We need a ready-to-fly GPS camera quadcopter for people who have never flown one and want holiday videos. They set the camera by hand before take-off. After that it has to hold its place by itself and send a live picture to a phone. Plan on 100,000 a year, for dry weather only.

It must hover for 0.16 hours on a charge and lift at least one and a half times its own weight. Keep it under 550 g and, ready to fly, within 550 x 550 mm and 190 mm high. It carries nothing but its own camera, which must look anywhere from level to straight down, clear the floor by 20 mm and show no shake. Expect fingers to push on the lens with 5 N. The battery comes out by hand with a pull under 30 N. It charges from the 7.4 V USB balancing lead we already pack, which has a 3-pole XH plug with a 2.5 mm pitch. Pilots must be able to tell nose from tail at dusk, and nobody should be able to fit a propeller where it would turn the wrong way.

Beginners will be rough with it. If it drifts flat into a wall at 0.5 m/s, the blades mustn't touch first and nothing should break. A bad landing puts three times its weight on one foot, with half as much again sideways. After a tumble its full weight can lean on one rotor hub. It should stand on a 15 degree slope. Our service bench wants to reach a worn motor without opening up the whole craft. We have our own moulding shop and toolroom, and regular suppliers for castings, extrusions, pressings, springs, turned and headed parts, rubber, boards, printing and coating. Motors, cells and electronic modules we buy in.

The designer's answer:

## What it has to lift and survive

My mass estimate is 420 g. For loads I allow a heavy build of 482 g, or 4.73 N.

- Hover: 4.73 / 4 = 1.18 N per rotor. One and a half times the weight is 1.77 N per rotor.
- Bad landing: 14.2 N up and 7.1 N sideways on one foot.
- Tumble: 4.73 N sideways on one hub.
- Wall: 0.5 x 0.482 x 0.5² = 0.06 J.

## Large, slow propellers and a gear

| Option | Result |
|---|---|
| Brushed motors driving 114 mm propellers directly | Ideal hover power goes as 1/diameter, so it doubles and flight time halves |
| 256 mm propellers, the craft scaled up to the 550 mm limit | At equal thrust, torque grows with diameter: 33 x 256/228 = 37 mN m, more than the drive gives |
| Brushless motors, direct | Efficient and long-lived, but 24 power switches instead of 4 |
| **228 mm propellers, brushed motors, 7.5 to 1** | Fits, with one switch per motor |

Each propeller should lift 2.1 N at 4,500 rpm and take 33 mN m; in hover it takes 19 mN m at 3,400 rpm. The motor gives 4.6 mN m at 34,000 rpm. Through 75 and 10 teeth that is 34.5 mN m at 4,533 rpm, which leaves only 4% for friction. In hover the motor draws 1.85 A and its winding loses 1.85² x 0.7 = 2.4 W. Six vanes on the wheel blow air down past the can.

One glass-filled nylon carrier seats the motor and both bearings, so a single moulding fixes the mesh. Centres are 17.05 mm, 0.05 over nominal, to allow for moulding scatter. The tooth force is 33 / 15 = 2.2 N.

The wheel drives the propeller through dogs: two on anticlockwise rotors, three on clockwise ones. A propeller seats only on its own hand. The dogs are 6 mm tall, so a wrong one stands 5.7 mm high on them, out of its 5 mm screw's reach; on 2.5 mm dogs it would stand 2.2 mm high, and the screw would catch the thread. The 3 mm shaft therefore carries bending, not drive torque. In a tumble that is 4.73 N x 35.3 mm = 167 N mm at the middle of the upper bearing, or 63 MPa.

## Two shells that make the frame

Tube arms on a hub would still need housings for gears, lamps and wires. Two X-shaped shells give all of these, and their closed arms are the structure. Walls are 1 mm and 20 screws enter from below. Two of these stand outboard of each rotor, so both shells carry the pod.

Rotors stand 240 mm apart, which leaves about 12 mm between neighbouring blade circles.

## Meeting walls and floors

A full ring round each propeller needs about three times the rim of an outer arc, mostly where no flat wall can reach. I use arcs of about 123 degrees, set below the blades. They reach 10 mm past the tips toward a wall met square on, and 127 + 1.8 - 114 = 14.8 mm toward one met corner first, where a single guard takes the whole blow. With the rim's corners 12 mm further in, under 3 mm would be left there, and the blades would strike. They make the craft 490 mm square.

Two skids carry feet whose outer edges are 129 mm apart across the craft and 112 mm along it. The legs are 1 mm polypropylene channels. At the root the landing load gives 7.1 x 98 + 14.2 x 13.5 = 890 N mm on a section modulus of about 62 mm³: 14 MPa.

## A camera that stays where it is put

The camera turns on two 4 mm pivots. An O-ring on each is squeezed from 1 to 0.82 mm for friction. Pegs on the yoke stop it at level and at straight down. At its lowest the lens is 22 mm above the floor.

Four dampers of soft silicone carry about 24 g. I order them by stiffness, 0.065 N/mm each, and the moulder sets the hardness to suit. The camera sinks 0.9 mm on them and bounces at 16.5 Hz. Hover shakes at 3,400 / 60 = 57 Hz, and about a tenth of that still gets through: 1 / ((57/16.5)² - 1) = 0.09. Dampers of 0.26 N/mm would let half through.

Alone, such dampers can't take a finger's push: 5 x 33 / (2 x 26) = 3.2 N on each front one would pull it out. Pushed back against its stop while it looks straight down, the lens has a longer arm: 5 x 63 / (2 x 26) = 6 N. Two posts on the upper plate therefore pass through the lower one, and each carries a washer 2 mm below its rim. The washers catch the lower plate. A craft of only 420 g, or 4.12 N, pulls hardest: at full thrust its camera sinks 8.4 / 4.12 x 0.9 = 1.8 mm, so it hangs free in hover. At full thrust only 0.2 mm is left, on estimates of mass and stiffness, which doesn't show that it stays free; the sag has to be measured, and the washers set lower if they touch.

The rear dampers have no washers. A finger that lifts the level lens against its stop pulls on them: once the plates meet in front, with 5 x (29 - 18.5) / (2 x 31.5) = 0.8 N each. Whether they hold is to be tested. A sideways push on the lowered lens is worse: 5 x 63 / (2 x 35) = 4.5 N on each damper of one side would pull the rear one out. The rear needs posts and washers too, which aren't in the model yet.

## A battery that plugs itself in

A hatch in the belly would compete with the camera for room and leave a plug for the user to mate. A cartridge slides in from the tail instead. Guides centre it before its contacts meet, and a sprung tooth holds it.

Two 1,200 mAh cells in series suit the 7.4 V lead. In hover the rotors take 4 x 6.8 W and the windings lose 4 x 2.4 W, which is 5 A at 7.4 V; I allow 6 A with gears, brushes and electronics. Using 80% of the charge at 6 A gives 1.2 x 0.8 / 6 = 0.16 h.

## Keeping current away from the compass

Motor pairs run low in the arms, gripped between moulded pins, and end in level plugs. The GPS and compass module sits under the dome, about 24 mm above the flight board, with an aluminium shield beneath it. The camera's lead loops beside the mount and pays out 30 mm as the camera tilts.

Front arms carry green lamps and rear arms red ones. A white lamp marks the nose.

## Materials and processes at 100,000 a year

| Pieces | Material | Process | What it asks of the shape |
|---|---|---|---|
| Shells, tunnel, covers, cages, battery case, mount plates, yoke, camera shells | ABS | injection moulding | thin even walls, draft, openings that shut off along the pull; slides for the nose lamp's hole and the yoke's screw holes |
| Propellers | ABS | injection moulding | cap pockets open under the hub |
| Hub caps, lens bezel | ABS | moulding, then metallising | the bezel's glued face stays bare |
| Guards, skids | PP | injection moulding | open channels; slides for the skids' screw holes |
| Lenses, windows | milky PC | injection moulding | gate on a hidden flange |
| Carriers | PA6-GF30 | injection moulding | bearing and motor seats in one mould |
| Main gears | acetal | injection moulding | vanes and dogs along the pull |
| Pinions | brass | turning, hobbing | reamed bore for the press fit |
| Shafts | stainless 304 | heading, turning, grinding | collar formed from the wire |
| Dampers | silicone | rubber moulding | bulb stretches off its core |
| GPS shield | aluminium 1050 | stamping | flat |
| Boards | FR4 | etched and assembled | flat |

I buy motors, MR83 bearings, cells, the protection board, connectors, switch, GPS, lens and Wi-Fi modules, O-rings, circlips, washers and screws. A supplier prints the warning on the upper shell.

## Building it and getting back in

Finished drives go into the lower shell first. Lenses, lamp boards, switch, tunnel and flight board follow, and the plugs go in. The upper shell, with its windows and GPS module, closes over them. Gear covers, cages, guards, skids and the camera come next, then the propellers, and last the battery.

To reach a drive, take off the propeller, the gear cover and the cage's two screws. The motor's tabs are then exposed below the pod, where its leads can be unsoldered, and the drive lifts out of the closed shells.

## Check against the brief

| Target | Verdict |
|---|---|
| 0.16 h hover | 0.16 h by calculation, no margin; to be tested, and larger cells fitted, in a case with room for them, if it falls short |
| 1.5 times its weight | 8.4 / 4.73 = 1.78 by estimate; to be tested, given the 4% torque margin |
| Under 550 g | met: 420 g estimated, 482 g for a heavy build |
| 550 x 550 x 190 mm | met: 490 x 490 x 168 mm |
| Level to straight down, 20 mm clear | met: 90 degrees, 22 mm |
| No shake | by calculation about a tenth of the hover shake gets through; picture to be tested |
| 5 N on the lens | yoke about 29 MPa; the washers catch the lower plate, with about 3 N each, or 6 N with the lens straight down, once the front dampers have stretched 2 mm; a lift under the level lens pulls the rear ones with about 0.8 N each, without washers; a sideways push on the lowered lens would pull a rear one out, so washers must be added there; to be tested with 5 N all ways |
| Battery pull under 30 N | about 20 N estimated for the tooth, and the contacts add friction; to be tested |
| Charging lead | met: 3-pole XH socket in the cartridge |
| Nose and tail at dusk | coloured lamps; distance to be tested |
| No wrong propeller | met: a wrong one can't seat, and it stands 5.7 mm high on the dogs, out of its 5 mm screw's reach |
| Flat wall at 0.5 m/s | rims touch first; corner first, the guard needs 12 mm of travel and has 14.8 mm in front of its blades; 10 degrees off square at the sides it has only 10 mm, not yet shown to be enough; strength to be tested, square on and corner first |
| Bad landing | leg 14 MPa; its socket and screw to be tested |
| Weight on one hub | shaft 63 MPa; carrier and propeller to be tested |
| 15 degree slope | won't tip: with the centre of mass about 115 mm up, it shifts 31 mm inside a 56 mm half base; whether the smooth feet slide is to be tested: they need a friction of tan 15° = 0.27, or else rubber soles |
| Reaching a motor | met: shells stay shut, but two joints must be unsoldered |
| Holding place, live picture | to be tested |

The guards are the weakest point. I expect them to yield at about 10 N on the rim. Two guards sharing the wall need about 6 mm of travel, but one alone, met corner first, needs 2 x 0.06 J / 10 N = 12 mm and has 14.8 mm in front of its blades. About 10 degrees off square at the sides, one guard also stands alone, with only 10 mm. Part of that blow turns the craft; the travel it leaves has to be worked out, and the rim moved outward if it exceeds 10 mm. A push along the arm bends the struts by their offset from it, not by their length, so I expect the long struts at the corners to yield no sooner. A post or a hand can also pass between guards, through gaps of about 140 mm at nose and tail and 180 mm at the sides. The blades are open above the guards, so bars across the gaps wouldn't keep a hand out. A warning printed on the upper shell, and repeated in the manual, says to keep hands away until the rotors stop. The danger to hands stays open: it takes a grille above and below the blades to end it, and the buyer must decide whether to have one. Brushes wear, and the cages are open to dust and water. Pulling the battery is the only hard isolation.

design.py (build123d, millimetres) builds the pieces and their assembly, and ends with product, the parts list, where each made piece names the folder of its shop programs. Its other words: bodies: what moves as one, the first standing still; joins: how the copies of a body hold; joints: a tree, each at 0 in the pose drawn; holds_by: the pair that keeps a setting, or hand, or load; stops: copies that meet at the end of a range; couples: gears, screws, belts and cables; followers: pushed along until they touch; cables: drawn only; order: each copy with the way it comes from, and how far; show: about six seconds of the product at work; comes_out: pulls right out; limbs: a latch, tab or flap that bends as part of its piece; yearly: how many are made in a year; spec: the ratings, loads, sizes and flows of such a product; drives: what moves each axis; tools: tool points with their payload; balances: it walks, flies, swims or balances. Part 1 of 3:

FILE: design.py
"""GPS camera quadcopter: moulded X shell, four geared brushed drives, guards, skids, cartridge battery, tilting egg camera."""

import math
from bisect import bisect
from functools import cache
from itertools import accumulate, pairwise

from build123d import *


# Heights count from the floor. The nose points to -y. Pieces of an arm are built about the rotor's axis, with +x pointing outward.

# Mouldings and screws
WALL, LIGHT_WALL = 1.0, 0.9  # of the shells, and of small covers
DRAFT = 1.0
SCREW, SCREW_PILOT, SCREW_HOLE, BOSS = 2.0, 1.6, 2.3, 4.0  # thread-forming screws
SMALL_SCREW, SMALL_PILOT, SMALL_HOLE, SMALL_BOSS = 1.7, 1.35, 2.0, 3.6
WELL_BORE, WELL, WELL_FLOOR = 4.2, 6.2, 1.4  # the sunk seat of a screw

# Layout
ROTOR_SPACING = 240
ARM_ANGLE = 50  # from x
SEAM = 117  # between the two shells
CORNERS = [(-1, -1), (1, -1), (1, 1), (-1, 1)]
SENSES = [1, -1, 1, -1]  # 1: anticlockwise from above
BLADE_ANGLES = [-62, -13, -58, -40]  # from x

# Body, level by level: height, half width, nose, widest place, tail, fullness in front and behind
DOME = [(128, 42.2, -74.2, 10, 91.7, 2.05, 2.4), (135, 40.6, -70.8, 9, 84, 2.05, 2.35), (142, 37.5, -65, 8, 73, 2.05, 2.3), (149, 32, -55, 7, 58, 2.05, 2.2),
        (155, 24.5, -41, 6, 43, 2, 2.1), (159, 15.5, -25, 5, 28, 2, 2), (161, 4, -3, 5, 12, 2, 2)]
RIM = (SEAM, 43, -75, 10, 92.5, 2.05, 2.4)
BELLY = 94
HULL = [RIM, (111, 38.5, -71.4, 10, 92, 2.1, 2.7), (105, 34, -66, 10, 91, 2.6, 3.2), (99.5, 30.5, -59.5, 10, 90, 3.4, 4), (95.8, 27.5, -54, 10, 89, 4, 4.5),
        (BELLY, 23, -49, 10, 88, 4.2, 5)]
CROWN = [(0, -46), (17, -36), (23, -22), (25, 0), (24, 25), (20, 46), (13, 62), (0, 66)]  # half the outline of the raised top panel
HOOD = [(0, -61), (9, -58), (16, -49), (19, -38), (10, -12), (4, -4), (0, -4)]
CROWN_RISE, HOOD_RISE = 0.5, 1.2
HORN = [(-15, 1.4, 161.5), (-5, 4, 165.4), (7, 5.8, 168), (12, 6.2, 168), (18, 8, 164.6), (25, 10.5, 162.4), (37, 11.5, 158.7)]  # y, half width, top
SCALES = [(36, 50, 13, 159.6, 152), (48, 62, 12, 155, 146.4), (60, 73, 11, 149.6, 140.6), (71, 89, 10, 144.2, 131.4)]  # from y, to y, half width, top at each end
TAIL_NOTCH = [(5, 96), (7.5, 88), (11.5, 72), (18, 67.5), (26, 74), (30, 73), (34.5, 67), (38, 67), (38, 96)]
TAIL_WALL = 66
TAIL_UNDERSIDE = [(TAIL_WALL, SEAM - 2), (TAIL_WALL + 0.2, SEAM + 4), (74, 129), (96, 130), (96, SEAM - 2)]

# Each side's two arms and the waist between them, from the middle out: the edge toward nose or tail, the edge of the waist, top, bottom, fullness
WING = [(8, 0, 56, 0, 136, 103, 5.5), (10, 27, 57, 10, 136, 103, 5.5), (22, 53, 62, 23, 135.7, 103.2, 5), (41, 66, 71, 36, 135, 104.6, 4.2),
        (58, 77, 81, 50, 133.6, 107.4, 3.6), (78, 92, 97, 72, 130.2, 110.4, 3), (99, 109, 114, 97, 126.5, 113.2, 2.8)]
# Along an arm, places count inward from the rotor's axis, and across it toward nose or tail
FIN = [(76, 12), (74, 19.6), (48, 18), (42, 19), (12, 13.6), (12, -15), (31, -22), (55, -22), (60, -18.2), (81, -15), (83, -8)]
FIN_TOP, FIN_DRAFT = 126, 2
FIN_LIPS = [((25, 16), (41, 18.8)), ((32, -22), (54, -22))]  # stretches of the fin's edge along which the lower shell has a lip
FAIRING = [(91, 133.5, 7, 13), (85, 142, 3.5, 12), (69, 136, 4.6, 10), (52, 136, 4.6, 8.5), (36, 128.6, 4.6, 7)]  # along, top, half width at top and at foot
SPURS = [(80, 133.4, 9.8, 12), (52.6, 135.8, 3.8, 8)]  # the deck of the window spreads toward the body
FAIRING_FOOT = 124
PRONG_TIP = (99, 11, 135.2)
CONDUIT = (41, 26, 4.6, 131.8)  # from, to, half width, top
WINDOW_AT, WINDOW_LENGTH, WINDOW_WIDTHS = 59.6, 10.2, (4.4, 5.6)  # at its inner and its outer end
DIMPLE_D, DIMPLE_DEEP, DIMPLE_ANGLE = 2.6, 0.7, 118  # the marks of the gates
DIMPLE_ON_ARM, DIMPLE_ON_SPINE = 77, (0, 42)
DIMPLE_UNDER_FIN, DIMPLE_ON_BELLY = (46, -16.5), (0, 20)
WAIST_RIBS = [-6, 0, 6]
SHELL_SCREWS_ON_ARM = [(34, 4.5), (78, 15.5)]
SHELL_SCREWS_ON_BODY = [(15, -64.6), (28, 58)]  # the rear pair
WELL_TOP = 120
MOTOR_RUN, MOTOR_WIRE, WIRE_Z = [(36, -15.4), (98, -10.6)], 1.3, 121  # pins of the lower shell grip the wires at these places
LAMP_WIRE, WIRE_PIN = 0.9, 1.6
LAMP_RUN = (MOTOR_RUN[1][0], MOTOR_RUN[1][1] + MOTOR_WIRE + WIRE_PIN + LAMP_WIRE + 0.3)

# Pods
POD_R, POD_TOP, POD_BOTTOM = 23.5, 132.5, 112.5
LOBE_AT, LOBE_R = 17, 12.5
POD_SCREW_AT, POD_SCREW_ANGLE = 19, 45  # two screws outboard of the rotor hold the shells together
MOTOR_AIR = 2.3  # between the motor's can and the pod's floor
COVER_R, COVER_LOBE_R, COVER_TOP, COVER_SCREW_AT = 19, 10.4, 140, 21.8
COVER_TIER_R, COVER_TIER_TOP, COVER_HOLE = 9.3, 143.5, 13  # the hole lets the cooling air in
COVER_PLAY, COVER_HOOK, COVER_SWING = 0.25, 1.2, 8  # a hook under the deck holds the end that has no screw
CAGE_BOTTOM, CAGE_LOBE_R = 92, 11.3
CAGE_FLARE = [(22.4, 111.3), (15.4, 102.2), (11.6, CAGE_BOTTOM)]
CAGE_SLOTS = [44, 71, 109]
CAGE_SLOT_FROM, CAGE_SLOT_TO = 12.6, 20.6
LOBE_SLOTS = [0, 40, 80]

# Drive
MODULE, PINION_TEETH, GEAR_TEETH, SHIFT = 0.4, 10, 75, 0.3
PINION_BACKLASH, GEAR_BACKLASH = 0.03, 0.08
RATIO = GEAR_TEETH / PINION_TEETH
MESH_ALLOWANCE = 0.05  # the moulded carrier and wheel scatter, and the teeth must not bottom
CENTRES = MODULE * (PINION_TEETH + GEAR_TEETH) / 2 + MESH_ALLOWANCE
MOTOR_D, MOTOR_LENGTH, MOTOR_SHAFT, MOTOR_BOSS, MOTOR_SCREWS = 15.5, 25, 2, 6, 10
CARRIER_TOP, CARRIER_THICK = 130, 1.2
MOTOR_FACE = CARRIER_TOP - CARRIER_THICK
CARRIER_LEG_AT, CARRIER_LEG_D, CARRIER_CORE_END = 15.8, 5, 120
SPIGOT_END = POD_BOTTOM - 1  # each leg passes through the pod's floor and locates the cage
SPIGOT_CLEARANCE = 0.3  # under the spigot, so that the screw clamps the pod's floor between the leg and the cage
CAGE_SOCKET_END = SPIGOT_END - SPIGOT_CLEARANCE
CAGE_SCREW_SEAT = CAGE_SOCKET_END - WELL_FLOOR
SHAFT_D, BEARING_D, BEARING_WIDTH, INNER_RING_D = 3, 8, 3, 4.6  # MR83ZZ
BALL_D, BALL_CIRCLE = 1.2, 5.3
TUBE_D, TUBE_BOTTOM, BEARING_SEAT = 10, 111, BEARING_D - 0.04
END_FLOAT = 0.2  # between the circlip and the lower bearing, so that nothing preloads the balls
SHAFT_TOP, SHAFT_COLLAR_D, SHAFT_COLLAR, SHAFT_TAIL = 151, 4.4, 1, 1.2
CIRCLIP_GROOVE, CIRCLIP_D, CIRCLIP_THICK = 2.3, 6, 0.6  # DIN 6799 - 2.3
GROOVE_TOP, GROOVE_WIDTH = TUBE_BOTTOM - END_FLOAT, CIRCLIP_THICK + 0.04
SHAFT_FOOT, GEAR_SEAT = GROOVE_TOP - GROOVE_WIDTH - SHAFT_TAIL, CARRIER_TOP + SHAFT_COLLAR
PROPELLER_SCREW, PROPELLER_SCREW_LENGTH, SHAFT_PITCH, SHAFT_THREAD, SHAFT_DRILLED = 2, 5, 0.4, 5.8, 7  # M2; its head seats on the shaft's end
GEAR_BOTTOM, GEAR_WIDTH, PINION_BOTTOM, PINION_WIDTH = 132.4, 3.2, 131.6, 5
GEAR_BORE, GEAR_WEB, VANES, VANE_TOP = SHAFT_D - 0.05, 0.9, 6, 138.2  # pressed on the shaft's knurl; the vanes blow air down past the motor
PINION_BORE = MOTOR_SHAFT - 0.02  # H7 on the motor's h6 shaft: 0.004 to 0.02 tight, and the least carries 40 times the motor's torque
PINION_TIP_D, PINION_CHAMFER = MODULE * (PINION_TEETH + 2 + 2 * SHIFT), 0.3
DOG_D, DOG_BOTTOM, DOG_TOP, DOG_PLAY = 7.4, 137.5, 143.5, 0.1  # so tall that the screw of a wrong propeller doesn't reach its thread
DOGS = {1: 2, -1: 3}  # by the rotor's sense: a propeller seats only on a gear of its own hand

# Propeller: radius, leading edge, trailing edge, height of the leading edge, pitch angle, thickness
BLADE = [(4.5, 5, -5, 156, 26, 3), (12, 8, -8.5, 157, 25, 2.7), (20, 10.8, -13, 158, 23.5, 2.2), (31, 11.6, -15, 158.4, 21.5, 1.9),
         (50, 10.6, -13.2, 158.6, 18.5, 1.7), (72, 9, -10.6, 158.8, 16.5, 1.5), (94, 7.6, -8.2, 159, 15, 1.3), (114, 6.2, -6.2, 159.2, 14, 1.2)]
BLADE_CAMBER = 0.04
BLADE_EDGE = 0.7
HUB_D, HUB_BOTTOM, HUB_TOP, HUB_BORE = 15.6, 149, 159, 12
PROPELLER_BORE, BORE_WAIST = SHAFT_D + 0.02, 145  # between three straight lands, which hold the propeller square; the rest of the bore has draft
CAP_D, CAP_TOP = 15, 163.8
CAP_LEG_R, CAP_LEG_WIDTH, CAP_LEDGE, CAP_BARB, CAP_RETURN = 5.7, 3.6, 7.3, 0.6, 45  # two legs snap into the hub
PRY_NOTCH = (4.4, 1.2)  # a fingernail lifts the cap here

# Guard: corners of its bars, at mid height
GUARD_BAR, GUARD_DEPTH, GUARD_GROOVE = 3.6, 5.8, 1.7
GUARD_RIM = [(57, 105, 133), (85, 89, 137.5), (127, 38, 142)]
GUARD_INNER_STRUT = [(21.5, 12.5, 119), (88, 45, 128), (126.4, 37.7, 141.7)]
GUARD_OUTER_STRUT = [(12.6, 21.4, 119), (82, 54, 125.5), (84.8, 88.4, 137.2)]
GUARD_KNOB_D, GUARD_KNOB_ABOVE, GUARD_KNOB_BELOW = 9.6, 5.8, 4.4
GUARD_BAND, GUARD_BAND_ANGLE = 2.4, 66
TONGUE_WIDTH, TONGUE_THICK, GUARD_SCREW_AT = 13, 4.8, 17.3

# Skid, from the top down: height, inside, outside, middle along y, half width along y
LEG = [(100.5, 41.5, 53, 42, 7), (75, 48.5, 60, 45.5, 5.6), (42, 55, 65.5, 49.5, 4.8), (20, 56.8, 66.8, 51.2, 4.5), (4, 56, 65.4, 52, 4.4), (0, 56.6, 64.4, 52, 4)]
RAIL = [(51, 57, 7.5), (31, 50, 10.5)]  # y, inside, mid height
RAIL_HIGH, RAIL_DEEP, SKID_WALL = 8.6, 6.5, 1.0
SKID_SCREW_AT, SKID_TAB, TENON = 38.5, 2, (9, 10, 7)

# Lamps
LENS_FROM, LENS_TO, LENS_WIDTH, LENS_BOTTOM = 43, 89, 16, (106, 101.8)
LENS_SEAT, LENS_WALL = (113.8, 109.2), 1.1  # the seat slopes with the arm
LAMP_SCREWS, LAMP_BOARD_WIDTH, LAMP_BOARD_THICK, LAMP_BOARD_Z = (40.2, 91.8), 7, 0.8, 117.2
NOSE_LAMP_Z, NOSE_LAMP_SEAT, NOSE_LAMP_BODY, NOSE_LAMP_RIM = 110, -68.4, 7, 8.6

# Battery cartridge
BATTERY_FRONT, BATTERY_WIDTH, BATTERY_BOTTOM, BATTERY_TOP = -13, 38, 96, 118
NOSE_CHAMFER = (1.5, 2.5)  # in plan, across and along: it finds the bay
BATTERY_MIDDLE = (BATTERY_BOTTOM + BATTERY_TOP) / 2
GRIP = [(TAIL_WALL + 0.4, 94), (87, 94), (97, 123), (TAIL_WALL + 0.4, 123)]
FINGER_PAD, FINGER_PAD_RISE = [(69, 97), (83.5, 97), (91, 120), (74, 120)], 2.5
COLLAR_FROM, COLLAR_RISE, CHARGE_AT = 60, 0.5, 56
CELL, CELL_FRONT, CELL_PAD, TAB_SPACING = (34, 50, 8.5), 0, (20, 40, 2), 18
CONNECTOR, CONNECTOR_Z, BATTERY_VOLTS = (16, 8, 8), 110, 7.4  # above the middle, so that a cartridge that is upside down doesn't mate
PROTECTION_AT, PROTECTION_THICK = BATTERY_FRONT + CONNECTOR[1], 1
TAB_ROOM = CELL_FRONT - PROTECTION_AT - PROTECTION_THICK
BAY_PLAY, DETENT_AT, DETENT_DEEP, DETENT_TONGUE = 0.4, 57.5, 1.2, (16, 17.5, 1.8)
DETENT_ROOT, DETENT_PRELOAD = DETENT_AT - DETENT_TONGUE[1], 0.1  # the notch lies so far aft of the tooth, which presses the cartridge home
GUIDE_PLAY, GUIDE_END, GUIDE_RAMP = 0.1, BATTERY_FRONT + 13, 6  # two guides centre the cartridge before its contacts meet
BAY_MOUTH = BATTERY_WIDTH + 2 * (COLLAR_RISE + BAY_PLAY)
DETENT = [(DETENT_AT + y, BATTERY_TOP + z) for y, z in ((-2.1, BAY_PLAY), (-1, -DETENT_DEEP), (0, -DETENT_DEEP), (2.4, BAY_PLAY))]  # 55 degrees against the pull: about 20 N

# Battery tunnel and boards
ROOF = BATTERY_TOP + BAY_PLAY
TUNNEL_FRONT, TUNNEL_BOTTOM, TRAY_FRONT = BATTERY_FRONT - 1.6, 107, -25.5
TRAY_RIB, TRAY_RIB_HIGH, TRAY_RIB_AT = 1.1, 4.6, 24  # a frame of ribs holds the root of the detent's tongue
TUNNEL_SCREWS = [(25.5, -6), (25.5, 44)]
BOARD_SIZE, BOARD_CORNER, BOARD_Y, BOARD_Z, BOARD_THICK = (52, 66), 3, 7, 124.5, 0.8
BOARD_SCREWS = (39, 58)
GPS_Y, GPS_Z, GPS_BOARD, GPS_PATCH, GPS_SCREWS = 20, 149, (36, 26), 18, 31  # high under the dome, and aft of the battery's lead
SHIELD_SIZE, SHIELD_CORNER, SHIELD_THICK = (36, 34), 4, 0.2
# Upright JST PH sockets on the flight board: place, turn, poles
SOCKETS = {**{f"lamp {k + 1}": ((sx * 20, sy * 20), sx * 90, 2) for k, (sx, sy) in enumerate(CORNERS)},
           "switch": ((20, 0), 90, 2), "nose": ((-11.5, -29), 0, 2), "camera": ((-20, 0), -90, 3), "gps": ((0, 29), 180, 6)}
PH_PITCH = 2
# Level power sockets, which keep the heavy currents low, far from the compass: the middle of the pins, and the way that the mouth faces
MOTOR_SOCKETS = [((sx * 16.6, sy * 11), 90 - sx * 90) for sx, sy in CORNERS]
BATTERY_INLET = ((0, -20), -90)
MOTOR_PITCH, MOTOR_MOUTH, MOTOR_PLUG_END, MOTOR_PLUG_HIGH = 2.5, 10.4, 17, 4.6  # Molex Nano-Fit
XT30_PITCH, XT30_MOUTH, XT30_END, XT30_HIGH = 5, 13.1, 22.5, 5.2
BAROMETER_AT = (12.5, 0)
SOCKET_PAD, SOCKET_PAD_BOTTOM, PAD_WINDOW = (38.5, -12), 101.5, (5, 8.4)  # switch on +x, camera socket on -x
EAR_Z, EAR_SCREWS, EAR_LENGTH, EAR_THICK = 107.8, 15, 19.5, 0.4  # slide switch SS-12F15; the socket's board has the same holes
SOCKET_BOARD_WIDTH, SOCKET_BOARD_PADS = 11.4, 4.2

# Camera and its mount
CAMERA_Y, CAMERA_Z, CAMERA_TILT, TILT_RANGE = -34, 53, 52, 90
EGG_FRONT = [(0, 21.5), (8, 20.7), (16, 17.8), (22, 14)]  # along the line of sight, radius
EGG_REAR = [(0, 21.5, 2), (7, 20.7, 2.15), (13, 18.8, 2.5), (17.5, 16, 3), (20, 12.6, 3.3), (20.8, 9.5, 3.3)]  # and fullness: it grows square
SNOUT_R, SNOUT_END, LENS_D, LENS_END, BEZEL_THICK = 13.3, 25.4, 13, 29.4, 1.2
EGG_POST_R, EGG_POST_ANGLE = 17, 36
EYE = (11.5, 15.8, 21.2)  # seen along the line of sight: half width, and from the axis to its tips and to its back
PIVOT_D, PIVOT_BOSS_R, PIVOT_FACE, PIVOT_END, PEG = 4, 5.5, 22.8, 18, 1.5
FRICTION_RING_AT, FRICTION_CORD = 20, 1
LEAD_HOLE_AT = 18.2
WIFI_BOARD, WIFI_AT, WIFI_SCREWS, LEAD_GRIP = (20, 26), -12, (6.5, 9.5), 0.7
SENSOR_BOARD, SENSOR_AT, SENSOR_SCREWS = (16, 26), 12, 21.6
YOKE_TOP, YOKE_THICK, YOKE_TIP, YOKE_WIDTH, YOKE_SCREWS = 80.6, 2.1, 1.5, 10, 22
PLATE_SIZE, PLATE_THICK, PLATE_RIM, DAMPERS = (46, 37), 1.1, 80, (35, 26)
FERRITE, FERRITE_AT = (8, 3.5, 12), (-17, -7, 84.5)  # outside, bore, length
DAMPER_TOP, DAMPER_BOTTOM, DAMPER_D, DAMPER_NECK, DAMPER_LIP = 90, 82.8, 11, 5.4, 7
DAMPER_WALL = 0.55  # in soft silicone, 0.065 N/mm each: the camera bounces at 16.5 Hz, well under the rotors' 57
# Two posts of the upper plate pass through the lower one; their washers catch it before a finger's push pulls the dampers out
CATCH_AT, CATCH_END, CATCH_HOLE, CATCH_WASHER = (9, -14), 78, 5.6, (9, 2.2, 0.5)  # washer: outside, bore, thickness
# The upper plate slides forward in the belly on four hooks, and a springy latch drops in behind
HOOKS, HOOK_WIDTH, HOOK_STEM, HOOK_TOE = [(7, -8), (11.4, 8)], 5, 1.6, 2.4  # the two pairs differ, so that the mount goes in one way only
MOUNT_SLIDE, MOUNT_PLAY, CRUSH, MOUNT_SEAT_AT = 2.8, 0.2, 0.04, -12.5  # ribs under the hooks take up the play
LATCH_WIDTH, LATCH_THICK, LATCH_ROOT, LATCH_AT, LATCH_END, LATCH_BARB = 10, 2.1, -3, 15, 23, 1  # 4 N frees it
STOP_WIDTH, STOP_GAP = 3, 1.2  # a hook on the barb ends the latch's travel


def lean(height, angle=DRAFT):
    return abs(height) * math.tan(math.radians(angle))


def polar(r, angle):
    return r * math.cos(math.radians(angle)), r * math.sin(math.radians(angle))


def both_sides(places):
    return [(side * x, y) for x, y in places for side in (-1, 1)]


def on_arm(corner, along, across=0.0):
    """The place in plan that lies so far inward from a rotor's axis, and so far across the arm."""
    c, s = polar(1, ARM_ANGLE)
    return corner[0] * (ROTOR_SPACING / 2 - along * c - across * s), corner[1] * (ROTOR_SPACING / 2 - along * s + across * c)


def arm_heading(corner):
    c, s = polar(1, ARM_ANGLE)
    return math.degrees(math.atan2(corner[1] * s, corner[0] * c))


PODS = [Location((*on_arm(corner, 0), 0), (0, 0, arm_heading(corner))) for corner in CORNERS]
POD_SCREWS = [polar(POD_SCREW_AT, side * POD_SCREW_ANGLE) for side in (-1, 1)]
POD_SCREW_TURNS = [pod * Rot(0, 0, side * POD_SCREW_ANGLE) for pod in PODS for side in (-1, 1)]
SHELL_SCREWS = [on_arm(corner, *at) for corner in CORNERS for at in SHELL_SCREWS_ON_ARM + [(-x, y) for x, y in POD_SCREWS]] + both_sides(SHELL_SCREWS_ON_BODY)
LAMP_POSTS = [on_arm(corner, along) for corner in CORNERS for along in LAMP_SCREWS]
WIRE_PINS_ON_ARM = [(along, across + side * (MOTOR_WIRE + WIRE_PIN / 2 + 0.15)) for along, across in MOTOR_RUN for side in (-1, 1)] + [(LAMP_RUN[0], LAMP_RUN[1] + LAMP_WIRE + WIRE_PIN / 2 + 0.15)]
WIRE_PINS = [on_arm(corner, *at) for corner in CORNERS for at in WIRE_PINS_ON_ARM]
SKID_POSTS = [(sx * SKID_SCREW_AT, sy * LEG[0][3]) for sx, sy in CORNERS]
EAR_HOLES = [(0, side * EAR_SCREWS / 2) for side in (-1, 1)]
EAR_POSTS = [(SOCKET_PAD[0], SOCKET_PAD[1] + y) for _, y in EAR_HOLES]
BOARD_POSTS = [(sx * BOARD_SCREWS[0] / 2, BOARD_Y + sy * BOARD_SCREWS[1] / 2) for sx, sy in CORNERS]
GPS_POSTS = both_sides([(GPS_SCREWS / 2, GPS_Y)])
CARRIER_LEGS = [(0, -CARRIER_LEG_AT), (0, CARRIER_LEG_AT)]
MOTOR_HOLES = [(-CENTRES, side * MOTOR_SCREWS / 2) for side in (-1, 1)]
EGG_POST_ANGLES = [end + side * EGG_POST_ANGLE for end in (0, 180) for side in (-1, 1)]
EGG_POSTS, EGG_POST_TURNS = [polar(EGG_POST_R, angle) for angle in EGG_POST_ANGLES], [Rot(0, 0, angle) for angle in EGG_POST_ANGLES]
WIFI_POSTS, SENSOR_POSTS = both_sides([WIFI_SCREWS]), [(0, side * SENSOR_SCREWS / 2) for side in (-1, 1)]
DAMPER_PLACES = [(sx * DAMPERS[0] / 2, sy * DAMPERS[1] / 2) for sx, sy in CORNERS]
CATCH_PLACES = both_sides([CATCH_AT])
HOOK_STEMS = both_sides(HOOKS)  # the front of each
HOOK_PLACES = [Pos(*place) for place in HOOK_STEMS]
BELLY_SLOTS = [(x - HOOK_WIDTH / 2 - MOUNT_PLAY, x + HOOK_WIDTH / 2 + MOUNT_PLAY, CAMERA_Y + y - 2 * MOUNT_PLAY, CAMERA_Y + y + HOOK_STEM + MOUNT_SLIDE + MOUNT_PLAY) for x, y in HOOK_STEMS]
BELLY_SLOTS += [(-width / 2, width / 2, CAMERA_Y + LATCH_AT - HOOK_STEM - 2 * MOUNT_PLAY, CAMERA_Y + LATCH_AT + behind)
                for width, behind in ((LATCH_WIDTH - 0.6, MOUNT_PLAY / 2), (STOP_WIDTH + 2 * MOUNT_PLAY, MOUNT_SLIDE + MOUNT_PLAY))]
AXIS = [(0, 0)]


# Features. Each works on the piece that is being built.

def pad(sketch, start, end, draft=DRAFT, mode=Mode.ADD, at=None):
    """Extrudes a sketch from one height to another; it narrows on the way by the draft."""
    solids = []
    for face in sketch.faces():
        face = face if face.normal_at().Z > 0 else -face
        if end < start:
            face = -face.mirror(Plane.XZ) if face.mirror(Plane.XZ).normal_at().Z < 0 else face.mirror(Plane.XZ)
        rising = Solid.extrude_taper(face, (0, 0, abs(end - start)), draft) if draft else Solid.extrude(face, (0, 0, abs(end - start)))
        solids.append(Pos(0, 0, start) * Rot(180 * (end < start), 0, 0) * rising)
    add([place * solid for place in at or [Location()] for solid in solids], mode=mode)


def post(places, start, end, d, draft=DRAFT, mode=Mode.ADD):
    """Round bosses or pins of diameter d at their free end, thicker toward their root at start."""
    planes = [Plane((x, y, start), z_dir=(0, 0, end - start)) for x, y in places]
    long = abs(end - start)
    add([Solid.make_cone(d / 2 + lean(long, draft), d / 2, long, plane) if draft else Solid.make_cylinder(d / 2, long, plane) for plane in planes], mode=mode)


def hole(places, mouth, end, d, lead=0.0, mode=Mode.SUBTRACT, draft=0.0):
    """Round holes, with a lead-in chamfer at the mouth; deep ones narrow toward their end by the draft."""
    way = math.copysign(1, end - mouth)
    chamfer = [(d / 2, mouth + way * lead)] if lead else []
    drill = Solid.revolve(Plane.XZ * profile((0, mouth), (d / 2 + lead, mouth), *chamfer, (d / 2 - lean(end - mouth, draft), end), (0, end)), 360, Axis.Z)
    add([Pos(x, y) * drill for x, y in places], mode=mode)


def turned(*outline, mode=Mode.ADD):
    """Revolves about z a half section given as (radius, height) corners; a list of corners is a curve through them."""
    revolve(Plane.XZ * profile(*outline), Axis.Z, mode=mode)


# Sketches

def profile(*outline):
    """A face bounded by straight lines between corners; a list of three corners is an arc, a longer one a spline."""
    runs = [[Vector(*p) for p in (item if isinstance(item, list) else [item])] for item in outline]
    edges = []
    for run, following in zip(runs, runs[1:] + runs[:1]):
        if len(run) > 1:
            edges.append(Edge.make_three_point_arc(*run) if len(run) == 3 else Edge.make_spline(run))
        if (run[-1] - following[0]).length > 1e-6:
            edges.append(Edge.make_line(run[-1], following[0]))
    face = Face(Wire(edges))
    return face if face.normal_at().Z > 0 else -face


def vault(r, base, top):
    """The arc of a spherical cap, from its top on the axis to its rim."""
    radius = (r * r + (top - base) ** 2) / (2 * (top - base))
    return [(0, top), (r / 2, top - radius + math.sqrt(radius ** 2 - r * r / 4)), (r, base)]


def oblong(x0, x1, y0, y1, radius=0.0):
    with BuildSketch(mode=Mode.PRIVATE) as sketch:
        with Locations(((x0 + x1) / 2, (y0 + y1) / 2)):
            RectangleRounded(abs(x1 - x0), abs(y1 - y0), radius) if radius else Rectangle(abs(x1 - x0), abs(y1 - y0))
    return sketch.sketch


def centred(width, length, radius=0.0, at=(0, 0)):
    return oblong(at[0] - width / 2, at[0] + width / 2, at[1] - length / 2, at[1] + length / 2, radius)


def slot(x0, x1, width):
    """A round-ended slot along x, from tip to tip."""
    with BuildSketch(mode=Mode.PRIVATE) as sketch:
        with Locations(((x0 + x1) / 2, 0)):
            SlotOverall(abs(x1 - x0), width)
    return sketch.sketch


def keyhole(r, lobe_r, lobe_at=LOBE_AT):
    """The outline of a pod: round about the rotor, with a lobe round the motor."""
    with BuildSketch(mode=Mode.PRIVATE) as sketch:
        Circle(r)
        add(slot(-lobe_at - lobe_r, 0, 2 * lobe_r))
    return sketch.sketch


def gear_outline(teeth, shift, backlash):
    """Involute teeth of 20 degrees, the first on +x."""
    pitch_r, pressure = MODULE * teeth / 2, math.radians(20)
    base_r, tip_r, root_r = pitch_r * math.cos(pressure), pitch_r + MODULE * (1 + shift), pitch_r - MODULE * (1.25 - shift)
    thick = MODULE * (math.pi / 2 + 2 * shift * math.tan(pressure)) - backlash
    involute = lambda angle: math.tan(angle) - angle
    half = lambda r: math.degrees(thick / 2 / pitch_r + involute(pressure) - involute(math.acos(min(base_r / r, 1))))
    foot = max(base_r, root_r)
    radii = [foot + (tip_r - foot) * k / 4 for k in range(5)]
    outline = []
    for middle in (360 * k / teeth for k in range(teeth)):
        below = [[polar(root_r, middle + side * half(foot))] * (root_r < foot) for side in (-1, 1)]
        outline += [*below[0], [polar(r, middle - half(r)) for r in radii], [polar(r, middle + half(r)) for r in radii[::-1]], *below[1]]
    return profile(*outline)


# Sculpted bodies

def even(rows, count):
    """Rows at even steps, on curves that pass through the given ones and never overshoot them."""
    steps = [math.dist(a, b) for a, b in pairwise(rows)]
    rates = [[(v - u) / h for u, v in zip(a, b)] for (a, b), h in zip(pairwise(rows), steps)]
    slopes = [rates[0], *([2 * p * q / (p + q) if p * q > 0 else 0 for p, q in zip(a, b)] for a, b in pairwise(rates)), rates[-1]]
    out = []
    for i in range(count):
        s, k = i * sum(steps) / (count - 1), 0
        while k < len(steps) - 1 and s > steps[k]:
            s, k = s - steps[k], k + 1
        t, h = s / steps[k], steps[k]
        out.append([(1 + 2 * t) * (1 - t) ** 2 * a + t * (1 - t) ** 2 * h * p + t * t * (3 - 2 * t) * b + t * t * (t - 1) * h * q
                    for a, b, p, q in zip(rows[k], rows[k + 1], slopes[k], slopes[k + 1])])
    return out


def spaced(points, count):
    """So many steps of equal length along a finely drawn line."""
    run = [0, *accumulate(math.dist(a, b) for a, b in pairwise(points))]
    spots = [(bisect(run, s := run[-1] * k / count) - 1, s) for k in range(1, count)]
    inner = [tuple(u + (v - u) * (s - run[i]) / (run[i + 1] - run[i]) for u, v in zip(points[i], points[i + 1])) for i, s in spots]
    return [points[0], *inner, points[-1]], run[-1] / count


def arch(a, b, base, high, n):
    """An upright section that stands on the line from a to b. n: 2 is half an ellipse, 6 nearly square. Its sides lean in for draft."""
    half, slant = math.dist(a, b) / 2, min(lean(high, 2), 0.3 * math.dist(a, b))
    across = Vector(b[0] - a[0], b[1] - a[1]).normalized()
    middle = Vector((a[0] + b[0]) / 2, (a[1] + b[1]) / 2, base)
    turns = [k * math.pi / 200 for k in range(201)]
    rises = [0, *(math.sin(t) ** (2 / n) for t in turns[1:-1]), 0]
    points, step = spaced([((half - slant * r) * math.copysign(abs(math.cos(t)) ** (2 / n), math.cos(t)), high * r) for t, r in zip(turns, rises)], 12)
    points = [middle + across * u + Vector(0, 0, z) for u, z in points]
    ways = [(Vector(0, 0, way * high) - across * slant).normalized() * step for way in (1, -1)]
    return Wire([Edge.make_spline(points, ways, parameters=list(range(13)), scale=False), Edge.make_line(points[-1], points[0])])


def level(z, half, nose, widest, tail, n_front, n_rear):
    """The body's egg-shaped outline at one height."""
    quarters = []
    for end, n in ((tail, n_rear), (nose, n_front)):
        turns = [k * math.pi / 200 for k in range(101)]
        unit, _ = spaced([(abs(math.cos(t)) ** (2 / n), math.sin(t) ** (2 / n)) for t in turns], 8)
        quarters.append([(half * u, widest + (end - widest) * v, z) for u, v in unit])
    side = quarters[0][:0:-1] + quarters[1]
    ring = side + [(-x, y, z) for x, y, _ in side[-2:0:-1]]
    ring = ring[24:] + ring[:24]
    return Wire([Edge.make_spline(ring, periodic=True, parameters=list(range(len(ring) + 1)))])


def inset(rows, wall):
    """Levels of the surface that lies a wall inside the given one."""
    way = math.copysign(1, rows[-1][0] - rows[0][0])
    out = []
    for k, row in enumerate(rows):
        a, b = rows[max(k - 1, 0)], rows[min(k + 1, len(rows) - 1)]
        slopes = {i: math.atan2(abs(b[i] - a[i]), abs(b[0] - a[0])) for i in (1, 2, 4)}
        sink = 1 if k == len(rows) - 1 else math.sin(slopes[1]) if k else 0
        move = {i: wall * max((1 - sink * math.sin(t)) / math.cos(t), 0) for i, t in slopes.items()}
        out.append((row[0] - way * wall * sink, row[1] - move[1], row[2] + move[2], row[3], row[4] - move[4], *row[5:]))
    return out


@cache
def dome(wall=0.0):
    """The crown of the body, above its crease; with a wall, the room inside."""
    return Solid.make_loft([level(*row) for row in inset(even(DOME, 10), wall)])


@cache
def dome_and_skirt(wall=0.0):
    crease = inset(even(DOME, 10), wall)[0]
    rim = lambda z, less: (z, RIM[1] - less, RIM[2] + less, RIM[3], RIM[4] - less, *RIM[5:])
    if not wall:
        return Solid.make_loft([level(*rim(SEAM, 0)), level(*rim(crease[0], 0.3))], ruled=True).fuse(dome())
    skirt = Solid.make_loft([level(*rim(SEAM - 1, wall)), level(*crease)], ruled=True)
    flat = lambda face: face.geom_type == GeomType.PLANE and abs(face.center().Z - crease[0]) < 1e-3
    return Solid(Shell([face for solid in (skirt, dome(wall)) for face in solid.faces() if not flat(face)]))


@cache
def hull(wall=0.0):
    rows = inset(even(HULL, 10), wall)
    rows[0] = (SEAM + 0.4 * bool(wall), *rows[0][1:])
    return Solid.make_loft([level(*row) for row in rows])


@cache
def wing(side, wall=0.0):
    """The two arms on +x, above the seam (side 1) or below it (-1)."""
    rows = [(ax, -ay, bx, -by, *rest) for ax, ay, bx, by, *rest in WING[:0:-1]] + WING
    sections = []
    for k, (ax, ay, bx, by, top, bottom, n) in enumerate(even(rows, 17)):
        inward = Vector(bx - ax, by - ay).normalized() * wall * 1.06
        past = Vector(-inward.Y, inward.X) * ((k == 16) - (k == 0))
        a, b = Vector(ax, ay) + inward + past, Vector(bx, by) - inward + past
        base = SEAM - side * 0.3 * bool(wall)
        sections.append(arch((a.X, a.Y), (b.X, b.Y), base, (top - wall if side > 0 else bottom + wall) - base, n if side > 0 else min(n, 3)))
    return Solid.make_loft(sections)


def ridge(rows, deep, n=2.0):
    """A rounded ridge along y, through rows of y, half width and top; its foot lies so deep under the top."""
    return Solid.make_loft([arch((-half, y), (half, y), top - deep, deep, n) for y, half, top in rows])


def fairing(wall=0.0):
    """The peaked fairing on an arm, and the spurs of its deck; with a wall, their room."""
    solids = []
    for rows, shifts, sinks in ((FAIRING, (1.2, 0.5, 0, 0, 0), (0.4, 1.6, 1, 1, 1.1)), (SPURS, (1, 0), (1, 1))):
        sections = []
        for (along, top, crest, foot), shift, sink in zip(rows, shifts, sinks):
            x, z0, z1 = -along + wall * shift, FAIRING_FOOT - 2 * wall, top - wall * sink
            crest, foot = crest - 0.9 * wall, foot - 0.4 * wall
            sections.append(Wire.make_polygon([(x, -foot, z0), (x, foot, z0), (x, crest, z1), (x, -crest, z1)]))
        solids.append(Solid.make_loft(sections, ruled=True))
    return solids


def fins(wall=0.0):
    """The outlines of the ledges along the two arms on +x; with a wall, of their room."""
    faces = [profile(*[on_arm(corner, *at) for at in FIN[::-corner[1]]]) for corner in right(CORNERS)]
    return Sketch([Face(face.outer_wire().offset_2d(-wall, Kind.INTERSECTION)) for face in faces] if wall else faces)


def window_outline(grow=0.0):
    x, (inner, outer) = WINDOW_LENGTH / 2 + grow, (width / 2 + grow for width in WINDOW_WIDTHS)
    with BuildSketch(mode=Mode.PRIVATE) as sketch:
        add(profile((-x, -inner), (x, -outer), (x, outer), (-x, inner)))
        fillet(sketch.vertices(), 0.5)
    return sketch.sketch


def spine():
    """The horn and the scales behind it."""
    scales = [ridge([(start, half, front), ((start + end) / 2, half - 0.5, (front + rear) / 2 + 0.5), (end, half - 2, rear)], 7) for start, end, half, front, rear in SCALES]
    return [ridge(even(HORN, 9), 9), *scales]


@cache
def upper_gates():
    """Where the gates of the upper shell lie on +x."""
    places = [(pod * fairing()[0], on_arm(corner, DIMPLE_ON_ARM)) for pod, corner in zip(right(PODS), right(CORNERS))] + [(spine()[1], DIMPLE_ON_SPINE)]
    return [Vector(*at, max(point.Z for point, _ in solid.find_intersection_points(Axis((*at, 0), (0, 0, 1))))) for solid, at in places]


def lower_gates():
    return [Vector(*on_arm(corner, *DIMPLE_UNDER_FIN), SEAM - WALL) for corner in right(CORNERS)] + [Vector(*DIMPLE_ON_BELLY, BELLY)]


def dimples(gates, way):
    """The spots that are left where gates are trimmed, in a skin that looks up (way 1) or down (-1)."""
    r, tip = DIMPLE_D / 2, -way * DIMPLE_DEEP
    spot = Solid.revolve(Plane.XZ * profile((0, tip), (r, tip + way * lean(r, 90 - DIMPLE_ANGLE / 2)), (r, way), (0, way)), 360, Axis.Z)
    return [Pos(gate) * Rot(0, 0, 180) * spot for gate in gates]


def swellings(gates, way):
    """Keep the wall's thickness behind the dimples."""
    for gate in gates:
        post([(gate.X, gate.Y)], gate.Z - way * WALL / 2, gate.Z - way * (WALL + DIMPLE_DEEP), DIMPLE_D, 20)


def prong(side):
    (along, top, crest, _), (tip, spread, low) = FAIRING[1], PRONG_TIP
    root = [(-along + 0.6, side * y, z) for y, z in ((crest - 0.2, top - 0.5), (crest + 4.6, 131), (crest - 1.6, 131))]
    point = [(-tip, side * y, z) for y, z in ((spread, low), (spread + 1, 131), (spread - 1.4, 131))]
    return Solid.make_loft([Wire.make_polygon(root), Wire.make_polygon(point)], ruled=True)


def conduit(wall=0.0):
    start, end, half, top = CONDUIT
    rows = [(-start + wall, top - 3), (-start + 4 + wall / 2, top), (-end + wall, top)]
    return Solid.make_loft([arch((x, wall - half - 1), (x, half + 1 - wall), 123 - wall, z - 123, 2.2) for x, z in rows], ruled=True)


def right(places):
    """Those places that lie on +x or in the middle: a shell is built there, and mirrored."""
    return [place for place in places if tuple(place.position if isinstance(place, Location) else place)[0] >= 0]


def with_mirror_image(half, plane=Plane.YZ):
    """Closes a body that is built on one side of a plane with its mirror image."""
    skin = [face for face in half.faces() if face.geom_type != GeomType.PLANE or abs(face.normal_at().dot(plane.z_dir)) < 0.999 or abs(face.center().dot(plane.z_dir)) > 1e-3]
    return Solid(Shell(skin + Compound(skin).mirror(plane).faces()))


# The shells. Each is built on +x and mirrored.

def raised_panels(wall=0.0):
    """The crown and the hood, which stand proud of the dome; with a wall, their room."""
    for corners, curved, rise in ((CROWN, len(CROWN), CROWN_RISE), (HOOD, 4, HOOD_RISE)):
        (_, front), (_, rear), half = corners[0], corners[-1], max(x for x, _ in corners)
        corners = [(x * (1 - 1.6 * wall / half), y + 1.6 * wall * (front + rear - 2 * y) / (rear - front)) for x, y in corners]
        with BuildPart(mode=Mode.PRIVATE) as panel:
            add(dome(wall - rise))
            pad(profile(corners[:curved], *corners[curved:]), 138, 170, 0, Mode.INTERSECT)
        add(panel.part)


def deck_openings(pods):
    """A whole drive lifts out through each; the pod's screw bosses end under its gear cover."""
    pad(keyhole(COVER_R + COVER_PLAY + 0.05, COVER_LOBE_R + COVER_PLAY + 0.05), POD_TOP + 1, MOTOR_FACE - 0.3, 0.6, at=pods)


@cache
def make_upper_shell():
    pods, screws, gps_posts = right(PODS), right(SHELL_SCREWS), right(GPS_POSTS)
    with BuildPart() as room:
        add([dome_and_skirt(WALL), ridge([(y, half - 1.7, top - 1.6) for y, half, top in even(HORN[1:6], 7)], 9)])
        split(bisect_by=Plane.YZ)
        raised_panels(WALL)
        pad(oblong(-5, 50, TAIL_WALL - WALL - lean(35, 0.6), TAIL_WALL + lean(35, 0.6)), SEAM + 35, SEAM - 2, 0.6, Mode.SUBTRACT)  # tail wall
        with BuildPart() as pod_room:
            pad(keyhole(POD_R - WALL, LOBE_R - WALL), SEAM - 1, POD_TOP - WALL)
            add([*fairing(WALL), conduit(WALL)])
            add([place * pod_room.part for place in pods], mode=Mode.REPLACE)
            pad(fins(WALL), SEAM - 0.2, FIN_TOP - WALL, FIN_DRAFT)
            add(wing(1, WALL))
        with BuildPart(mode=Mode.SUBTRACT):  # screw bosses
            post(screws, 150, WELL_TOP - 1, BOSS, 0.6)
            pad(oblong(POD_SCREW_AT + 1, POD_R + 1, -0.6, 0.6), POD_TOP, WELL_TOP + 0.3, 0.6, at=right(POD_SCREW_TURNS))
            post(gps_posts, 165, GPS_Z + 1, BOSS, 0.6)
            hole(screws, WELL_TOP - 1, WELL_TOP + 4.4, SCREW_PILOT, 0.3)
            hole(gps_posts, GPS_Z + 1, GPS_Z + 6.4, SCREW_PILOT, 0.3)
            swellings(upper_gates()[:2], 1)
    with BuildPart() as pod:
        pad(keyhole(POD_R, LOBE_R), SEAM, POD_TOP)
        fillet(pod.edges().group_by(Axis.Z)[-1], 0.8)
        add([*fairing(), prong(-1), prong(1), conduit()])
    with BuildPart() as shell:
        add(dome_and_skirt())
        split(bisect_by=Plane.YZ)
        raised_panels()
        with BuildPart():
            add(spine())
            split(bisect_by=Plane.YZ)
        with BuildPart():  # arms
            add([place * pod.part for place in pods])
            pad(fins(), SEAM, FIN_TOP, FIN_DRAFT)
            pad(centred(4, 3.6, 1.4), SEAM, SEAM + 7, 2, at=[Pos(WING[0][2] - 0.7, y) for y in WAIST_RIBS])
            add(wing(1))
        add(room.part, mode=Mode.SUBTRACT)
        with BuildPart(mode=Mode.SUBTRACT):
            pad(profile(*TAIL_NOTCH), SEAM - 1, 160, 0)  # the three points of the tail
            extrude(Plane.YZ * profile(*TAIL_UNDERSIDE), TAIL_NOTCH[-1][0], both=True)
            pad(centred(BAY_MOUTH, 6, at=(0, TAIL_WALL)), SEAM - 1, ROOF, 0)
            deck_openings(pods)
            pad(centred(6, TONGUE_WIDTH + 0.6, at=(POD_R - 1, 0)), SEAM - 1, SEAM + TONGUE_THICK + 0.2, at=pods)  # takes the guard's tongue
            pad(Pos(-WINDOW_AT, 0) * window_outline(), FAIRING[2][1] - 2, FAIRING[2][1] + 1, 0, at=pods)
        add(dimples(upper_gates(), 1), mode=Mode.SUBTRACT)
        add(with_mirror_image(shell.part), mode=Mode.REPLACE)
    return shell.part


def belly_pads(wall=0.0):
    """The flared pads for the legs, and the one for switch or socket; with a wall, their room."""
    z, _, outside, y, half = LEG[0]
    pad(oblong(23 + wall, outside + 4 - wall, -half - 4 + wall, half + 4 - wall, 6 - wall), z + 8 + wall / 2, z + wall, 25, at=[Pos(0, -y), Pos(0, y)])
    x, y = SOCKET_PAD
    pad(oblong(24 + wall, x + 8 - wall, y - 12 + wall, y + 12 - wall, 4 - wall), SOCKET_PAD_BOTTOM + 6 + wall / 2, SOCKET_PAD_BOTTOM + wall, 20)


def lens_outline(grow=0.0):
    return slot(-LENS_TO - grow, -LENS_FROM + grow, LENS_WIDTH + 2 * grow)


def lens_slope(heights, rise=0.0):
    """The plane through a height at each end of the lens; it looks up."""
    ends = [Vector(-along, 0, z + rise) for along, z in zip((LENS_FROM, LENS_TO), heights)]
    return Plane(ends[0], z_dir=(ends[0] - ends[1]).cross(Vector(0, 1, 0)))


def fin_lips():
    """Strips that stand just inside the fins' walls and keep the seam in line."""
    for corner in right(CORNERS):
        for start, end in FIN_LIPS:
            a, b = Vector(*on_arm(corner, *start)), Vector(*on_arm(corner, *end))
            inward = math.copysign(WALL + 0.65, start[1] * corner[1])
            pad(centred((b - a).length, WALL, at=(0, inward)), SEAM - 0.5, SEAM + 1.2, 3, at=[Plane((a + b) / 2, x_dir=b - a, z_dir=(0, 0, 1)).location])

@cache
def make_lower_shell():
    pods, screws, lamp_posts, skid_posts, wire_pins = map(right, (PODS, SHELL_SCREWS, LAMP_POSTS, SKID_POSTS, WIRE_PINS))
    guard_posts = [on_arm(corner, -GUARD_SCREW_AT) for corner in right(CORNERS)]
    tenons = [Pos(LEG[0][1] + TENON[0] / 2, side * LEG[0][3]) for side in (-1, 1)]
    nose = Plane((0, NOSE_LAMP_SEAT, NOSE_LAMP_Z), z_dir=(0, -1, 0))
    with BuildPart() as lens_collar:
        pad(lens_outline(1.15), min(LENS_BOTTOM), LAMP_BOARD_Z)
        split(bisect_by=lens_slope(LENS_SEAT), keep=Keep.BOTTOM)
    with BuildPart() as room:
        add(hull(WALL))
        split(bisect_by=Plane.YZ)
        split(bisect_by=Plane((0, TAIL_WALL - WALL, SEAM), z_dir=(0, -1, lean(1))))
        with BuildPart():
            pad(keyhole(POD_R - WALL, LOBE_R - WALL), SEAM + 1, POD_BOTTOM + WALL, at=pods)
            belly_pads(WALL)
            add(wing(-1, WALL))
        with BuildPart(mode=Mode.SUBTRACT):  # what stands inside
            post(screws, BELLY, WELL_TOP, WELL)
            pad(oblong(POD_SCREW_AT, POD_R + 1, -1.5, 1.5), POD_BOTTOM, SEAM + 2, at=right(POD_SCREW_TURNS))
            post(wire_pins, BELLY, WIRE_Z + 2, WIRE_PIN, 0.6)
            post(TUNNEL_SCREWS, BELLY, ROOF, BOSS, 0.6)
            post(guard_posts, POD_BOTTOM, SEAM + 2, WELL)
            post(lamp_posts, BELLY, LAMP_BOARD_Z, SMALL_BOSS, 0.6)
            post(skid_posts, BELLY, LEG[0][0] + 6.5, BOSS)
            post(EAR_POSTS, SOCKET_PAD_BOTTOM, EAR_Z, SMALL_BOSS - 0.2)
            add([place * lens_collar.part for place in pods])
            pad(centred(TENON[0] + 2.8, TENON[1] + 2.8, 1), LEG[0][0], LEG[0][0] + TENON[2], at=tenons)
            pad(oblong(11.5, 12.5, BATTERY_FRONT, TAIL_WALL), BELLY, BATTERY_BOTTOM - 0.1, 0)  # battery rail
            pad(centred(1.1, 4, at=(CONNECTOR[0] / 2 - 1, TUNNEL_FRONT - 3.5)), BELLY, CONNECTOR_Z - CONNECTOR[2] / 2, 0.6)  # carries the battery plug
            pad(oblong(-5, 5, -80, NOSE_LAMP_SEAT + 4, 1), BELLY, NOSE_LAMP_Z + 4.8)  # socket of the nose lamp
            swellings(lower_gates()[2:], -1)
    with BuildPart() as shell:
        add(hull())
        split(bisect_by=Plane.YZ)
        split(bisect_by=Plane((0, TAIL_WALL, SEAM), z_dir=(0, -1, lean(1))))
        with BuildPart():
            pad(keyhole(POD_R, LOBE_R), SEAM, POD_BOTTOM, at=pods)
            belly_pads()
            pad(fins(), SEAM, SEAM - WALL, 0)
            add(wing(-1))
        add(room.part, mode=Mode.SUBTRACT)
        with BuildPart():  # posts that rise past the seam
            post(screws, SEAM - 1, WELL_TOP, WELL)
            post(TUNNEL_SCREWS, SEAM - 1, ROOF, BOSS, 0.6)
            post(wire_pins, SEAM - 0.5, WIRE_Z + 2, WIRE_PIN, 0.6)
            fin_lips()
            swellings(lower_gates()[:2], -1)
        with BuildPart(mode=Mode.SUBTRACT):
            post(screws, BELLY - 1, WELL_TOP - 1 - WELL_FLOOR, WELL_BORE, 0.6)
            post(screws, WELL_TOP + 1, WELL_TOP - 1, BOSS + 0.1, 10)  # locates the upper shell's bosses
            post(screws, WELL_TOP, WELL_TOP - 4, SCREW_HOLE, 0)
            post(guard_posts, POD_BOTTOM - 1, SEAM - WELL_FLOOR, WELL_BORE)
            post(guard_posts, SEAM + 1, POD_BOTTOM, SCREW_HOLE, 0)
            hole(TUNNEL_SCREWS, ROOF, ROOF - 9, SCREW_PILOT, 0.3, Mode.ADD, 0.6)
            hole(lamp_posts, LAMP_BOARD_Z, LAMP_BOARD_Z - 4.8, SMALL_PILOT, 0.3, Mode.ADD)
            hole(skid_posts, LEG[0][0], LEG[0][0] + 5.4, SCREW_PILOT, 0.3, Mode.ADD)
            hole(EAR_POSTS, EAR_Z, EAR_Z - 5.2, SMALL_PILOT, 0.3, Mode.ADD, 0.6)
            add(dimples(lower_gates(), -1))
            for opening in BELLY_SLOTS:  # take the camera mount
                pad(oblong(*opening), BELLY - 1, BELLY + WALL + 0.5, 0)
            pad(lens_outline(0.1), SEAM - 1, min(LENS_BOTTOM) - 2, 0.6, at=pods)
            pad(centred(TENON[0] + 0.3, TENON[1] + 0.3), LEG[0][0] - 0.1, LEG[0][0] + TENON[2] + 1, 0.6, at=tenons)
            hole([on_arm(corner, 0) for corner in right(CORNERS)], POD_BOTTOM + WALL, POD_BOTTOM, TUBE_D + 0.4, 0.3, Mode.ADD)  # locates the shaft tube
            post([on_arm(corner, CENTRES) for corner in right(CORNERS)], POD_BOTTOM + 3, POD_BOTTOM - 1, MOTOR_D + 2 * MOTOR_AIR, 0)  # the motor, its leads and its cooling air
            post([on_arm(corner, 0, y) for corner in right(CORNERS) for _, y in CARRIER_LEGS], POD_BOTTOM + 2, POD_BOTTOM - 1, BOSS + 0.1, 0)
            pad(centred(BAY_MOUTH + 0.2, 5, at=(0, TAIL_WALL)), SEAM + 1, BATTERY_BOTTOM - 0.3, 0.6)  # mouth of the battery bay
            pad(centred(*PAD_WINDOW, at=SOCKET_PAD), SOCKET_PAD_BOTTOM - 1, SOCKET_PAD_BOTTOM + 2, 0)
            add([Solid.make_cylinder(NOSE_LAMP_BODY / 2, 14, nose.offset(-6)), Solid.make_cylinder(NOSE_LAMP_RIM / 2 + 0.1, 8, nose)])
        add(with_mirror_image(shell.part), mode=Mode.REPLACE)
    return shell.part


# The pods

@cache
def make_gear_cover():
    screw = [(-COVER_SCREW_AT, 0)]
    with BuildPart() as cover:
        pad(keyhole(COVER_R, COVER_LOBE_R), CARRIER_TOP, COVER_TOP)
        post(AXIS, COVER_TOP - 1, COVER_TIER_TOP, 2 * COVER_TIER_R, 2)
        fillet([edge for z in (COVER_TOP, COVER_TIER_TOP) for face in cover.faces().filter_by_position(Axis.Z, z - 0.01, z + 0.01) for edge in face.outer_wire().edges()], 0.6)
        pad(oblong(COVER_R - 2, COVER_R + COVER_HOOK, -3.5, 3.5), CARRIER_TOP, POD_TOP - WALL - 0.25, 0)  # hook
        pad(keyhole(COVER_R - LIGHT_WALL, COVER_LOBE_R - LIGHT_WALL), CARRIER_TOP, COVER_TOP - LIGHT_WALL, mode=Mode.SUBTRACT)
        post(AXIS, COVER_TOP - 2, COVER_TIER_TOP - LIGHT_WALL, 2 * (COVER_TIER_R - LIGHT_WALL), 2, Mode.SUBTRACT)
        post(screw, COVER_TOP - 0.5, COVER_TOP - 3, 5.6)
        hole(screw, COVER_TOP, COVER_TOP - 1.7, 3.8)
        hole(screw, COVER_TOP, COVER_TOP - 4, SMALL_HOLE)
        hole(AXIS, COVER_TIER_TOP, COVER_TOP, COVER_HOLE, 0.3)
    return cover.part


def cage_bowl(wall=0.0):
    """The flared bowl with its upright lobe; with a wall, the room inside."""
    arc = Edge.make_three_point_arc(*CAGE_FLARE)
    flare = [arc.arc_center + (Vector(*point) - arc.arc_center) * (1 + wall / arc.radius) for point in CAGE_FLARE]
    flare = [(point.X, point.Y) for point in flare]
    flare[2] = (flare[2][0] + 0.12 * wall, CAGE_BOTTOM + wall)
    top = POD_BOTTOM + wall
    with BuildPart(mode=Mode.PRIVATE) as bowl:
        turned((0, top), (flare[0][0] + 0.1, top), flare, (0, CAGE_BOTTOM + wall))
        pad(slot(-LOBE_AT - CAGE_LOBE_R + wall, 8, 2 * (CAGE_LOBE_R - wall)), top, CAGE_BOTTOM + wall)
    return bowl.part


def vent(outer_width, inner_width):
    start, end = CAGE_SLOT_FROM + inner_width / 2, CAGE_SLOT_TO - outer_width / 2
    return profile([(start, inner_width / 2), (CAGE_SLOT_FROM, 0), (start, -inner_width / 2)], [(end, -outer_width / 2), (CAGE_SLOT_TO, 0), (end, outer_width / 2)])


@cache
def make_cage():
    with BuildPart() as room:
        add(cage_bowl(LIGHT_WALL))
        post(CARRIER_LEGS, CAGE_BOTTOM, POD_BOTTOM + 2, WELL_BORE + 2 * LIGHT_WALL, 0.6, Mode.SUBTRACT)
    with BuildPart() as cage:
        add(cage_bowl())
        add(room.part, mode=Mode.SUBTRACT)
        pad(vent(3.8, 2.2), CAGE_BOTTOM + 2, POD_BOTTOM - 0.4, 0.6, Mode.SUBTRACT, [Rot(0, 0, side * angle) for angle in CAGE_SLOTS for side in (-1, 1)])
        pad(vent(4.9, 4.7), CAGE_BOTTOM + 2, POD_BOTTOM - 0.4, 0.6, Mode.SUBTRACT)  # lets the guard's screw through
        lobe = [Pos(-LOBE_AT, 0) * Rot(0, 0, 180 + angle) for angle in sorted({side * angle for angle in LOBE_SLOTS for side in (-1, 1)})]
        pad(oblong(CAGE_LOBE_R - 3.5, CAGE_LOBE_R + 1, -1.3, 1.3), CAGE_BOTTOM - 1, 107.5, DRAFT, Mode.SUBTRACT, lobe)
        hole(AXIS + [(-CENTRES, 0)], CAGE_BOTTOM, CAGE_BOTTOM + 2, 9)  # cooling air
        post(CARRIER_LEGS, CAGE_BOTTOM, CAGE_SCREW_SEAT, WELL_BORE, 0.6, Mode.SUBTRACT)
        hole(CARRIER_LEGS, POD_BOTTOM, CAGE_SOCKET_END, BOSS + 0.1, 0.3)  # takes the carrier's spigot
        hole(CARRIER_LEGS, CAGE_SOCKET_END, CAGE_SCREW_SEAT, SCREW_HOLE)
    return cage.part
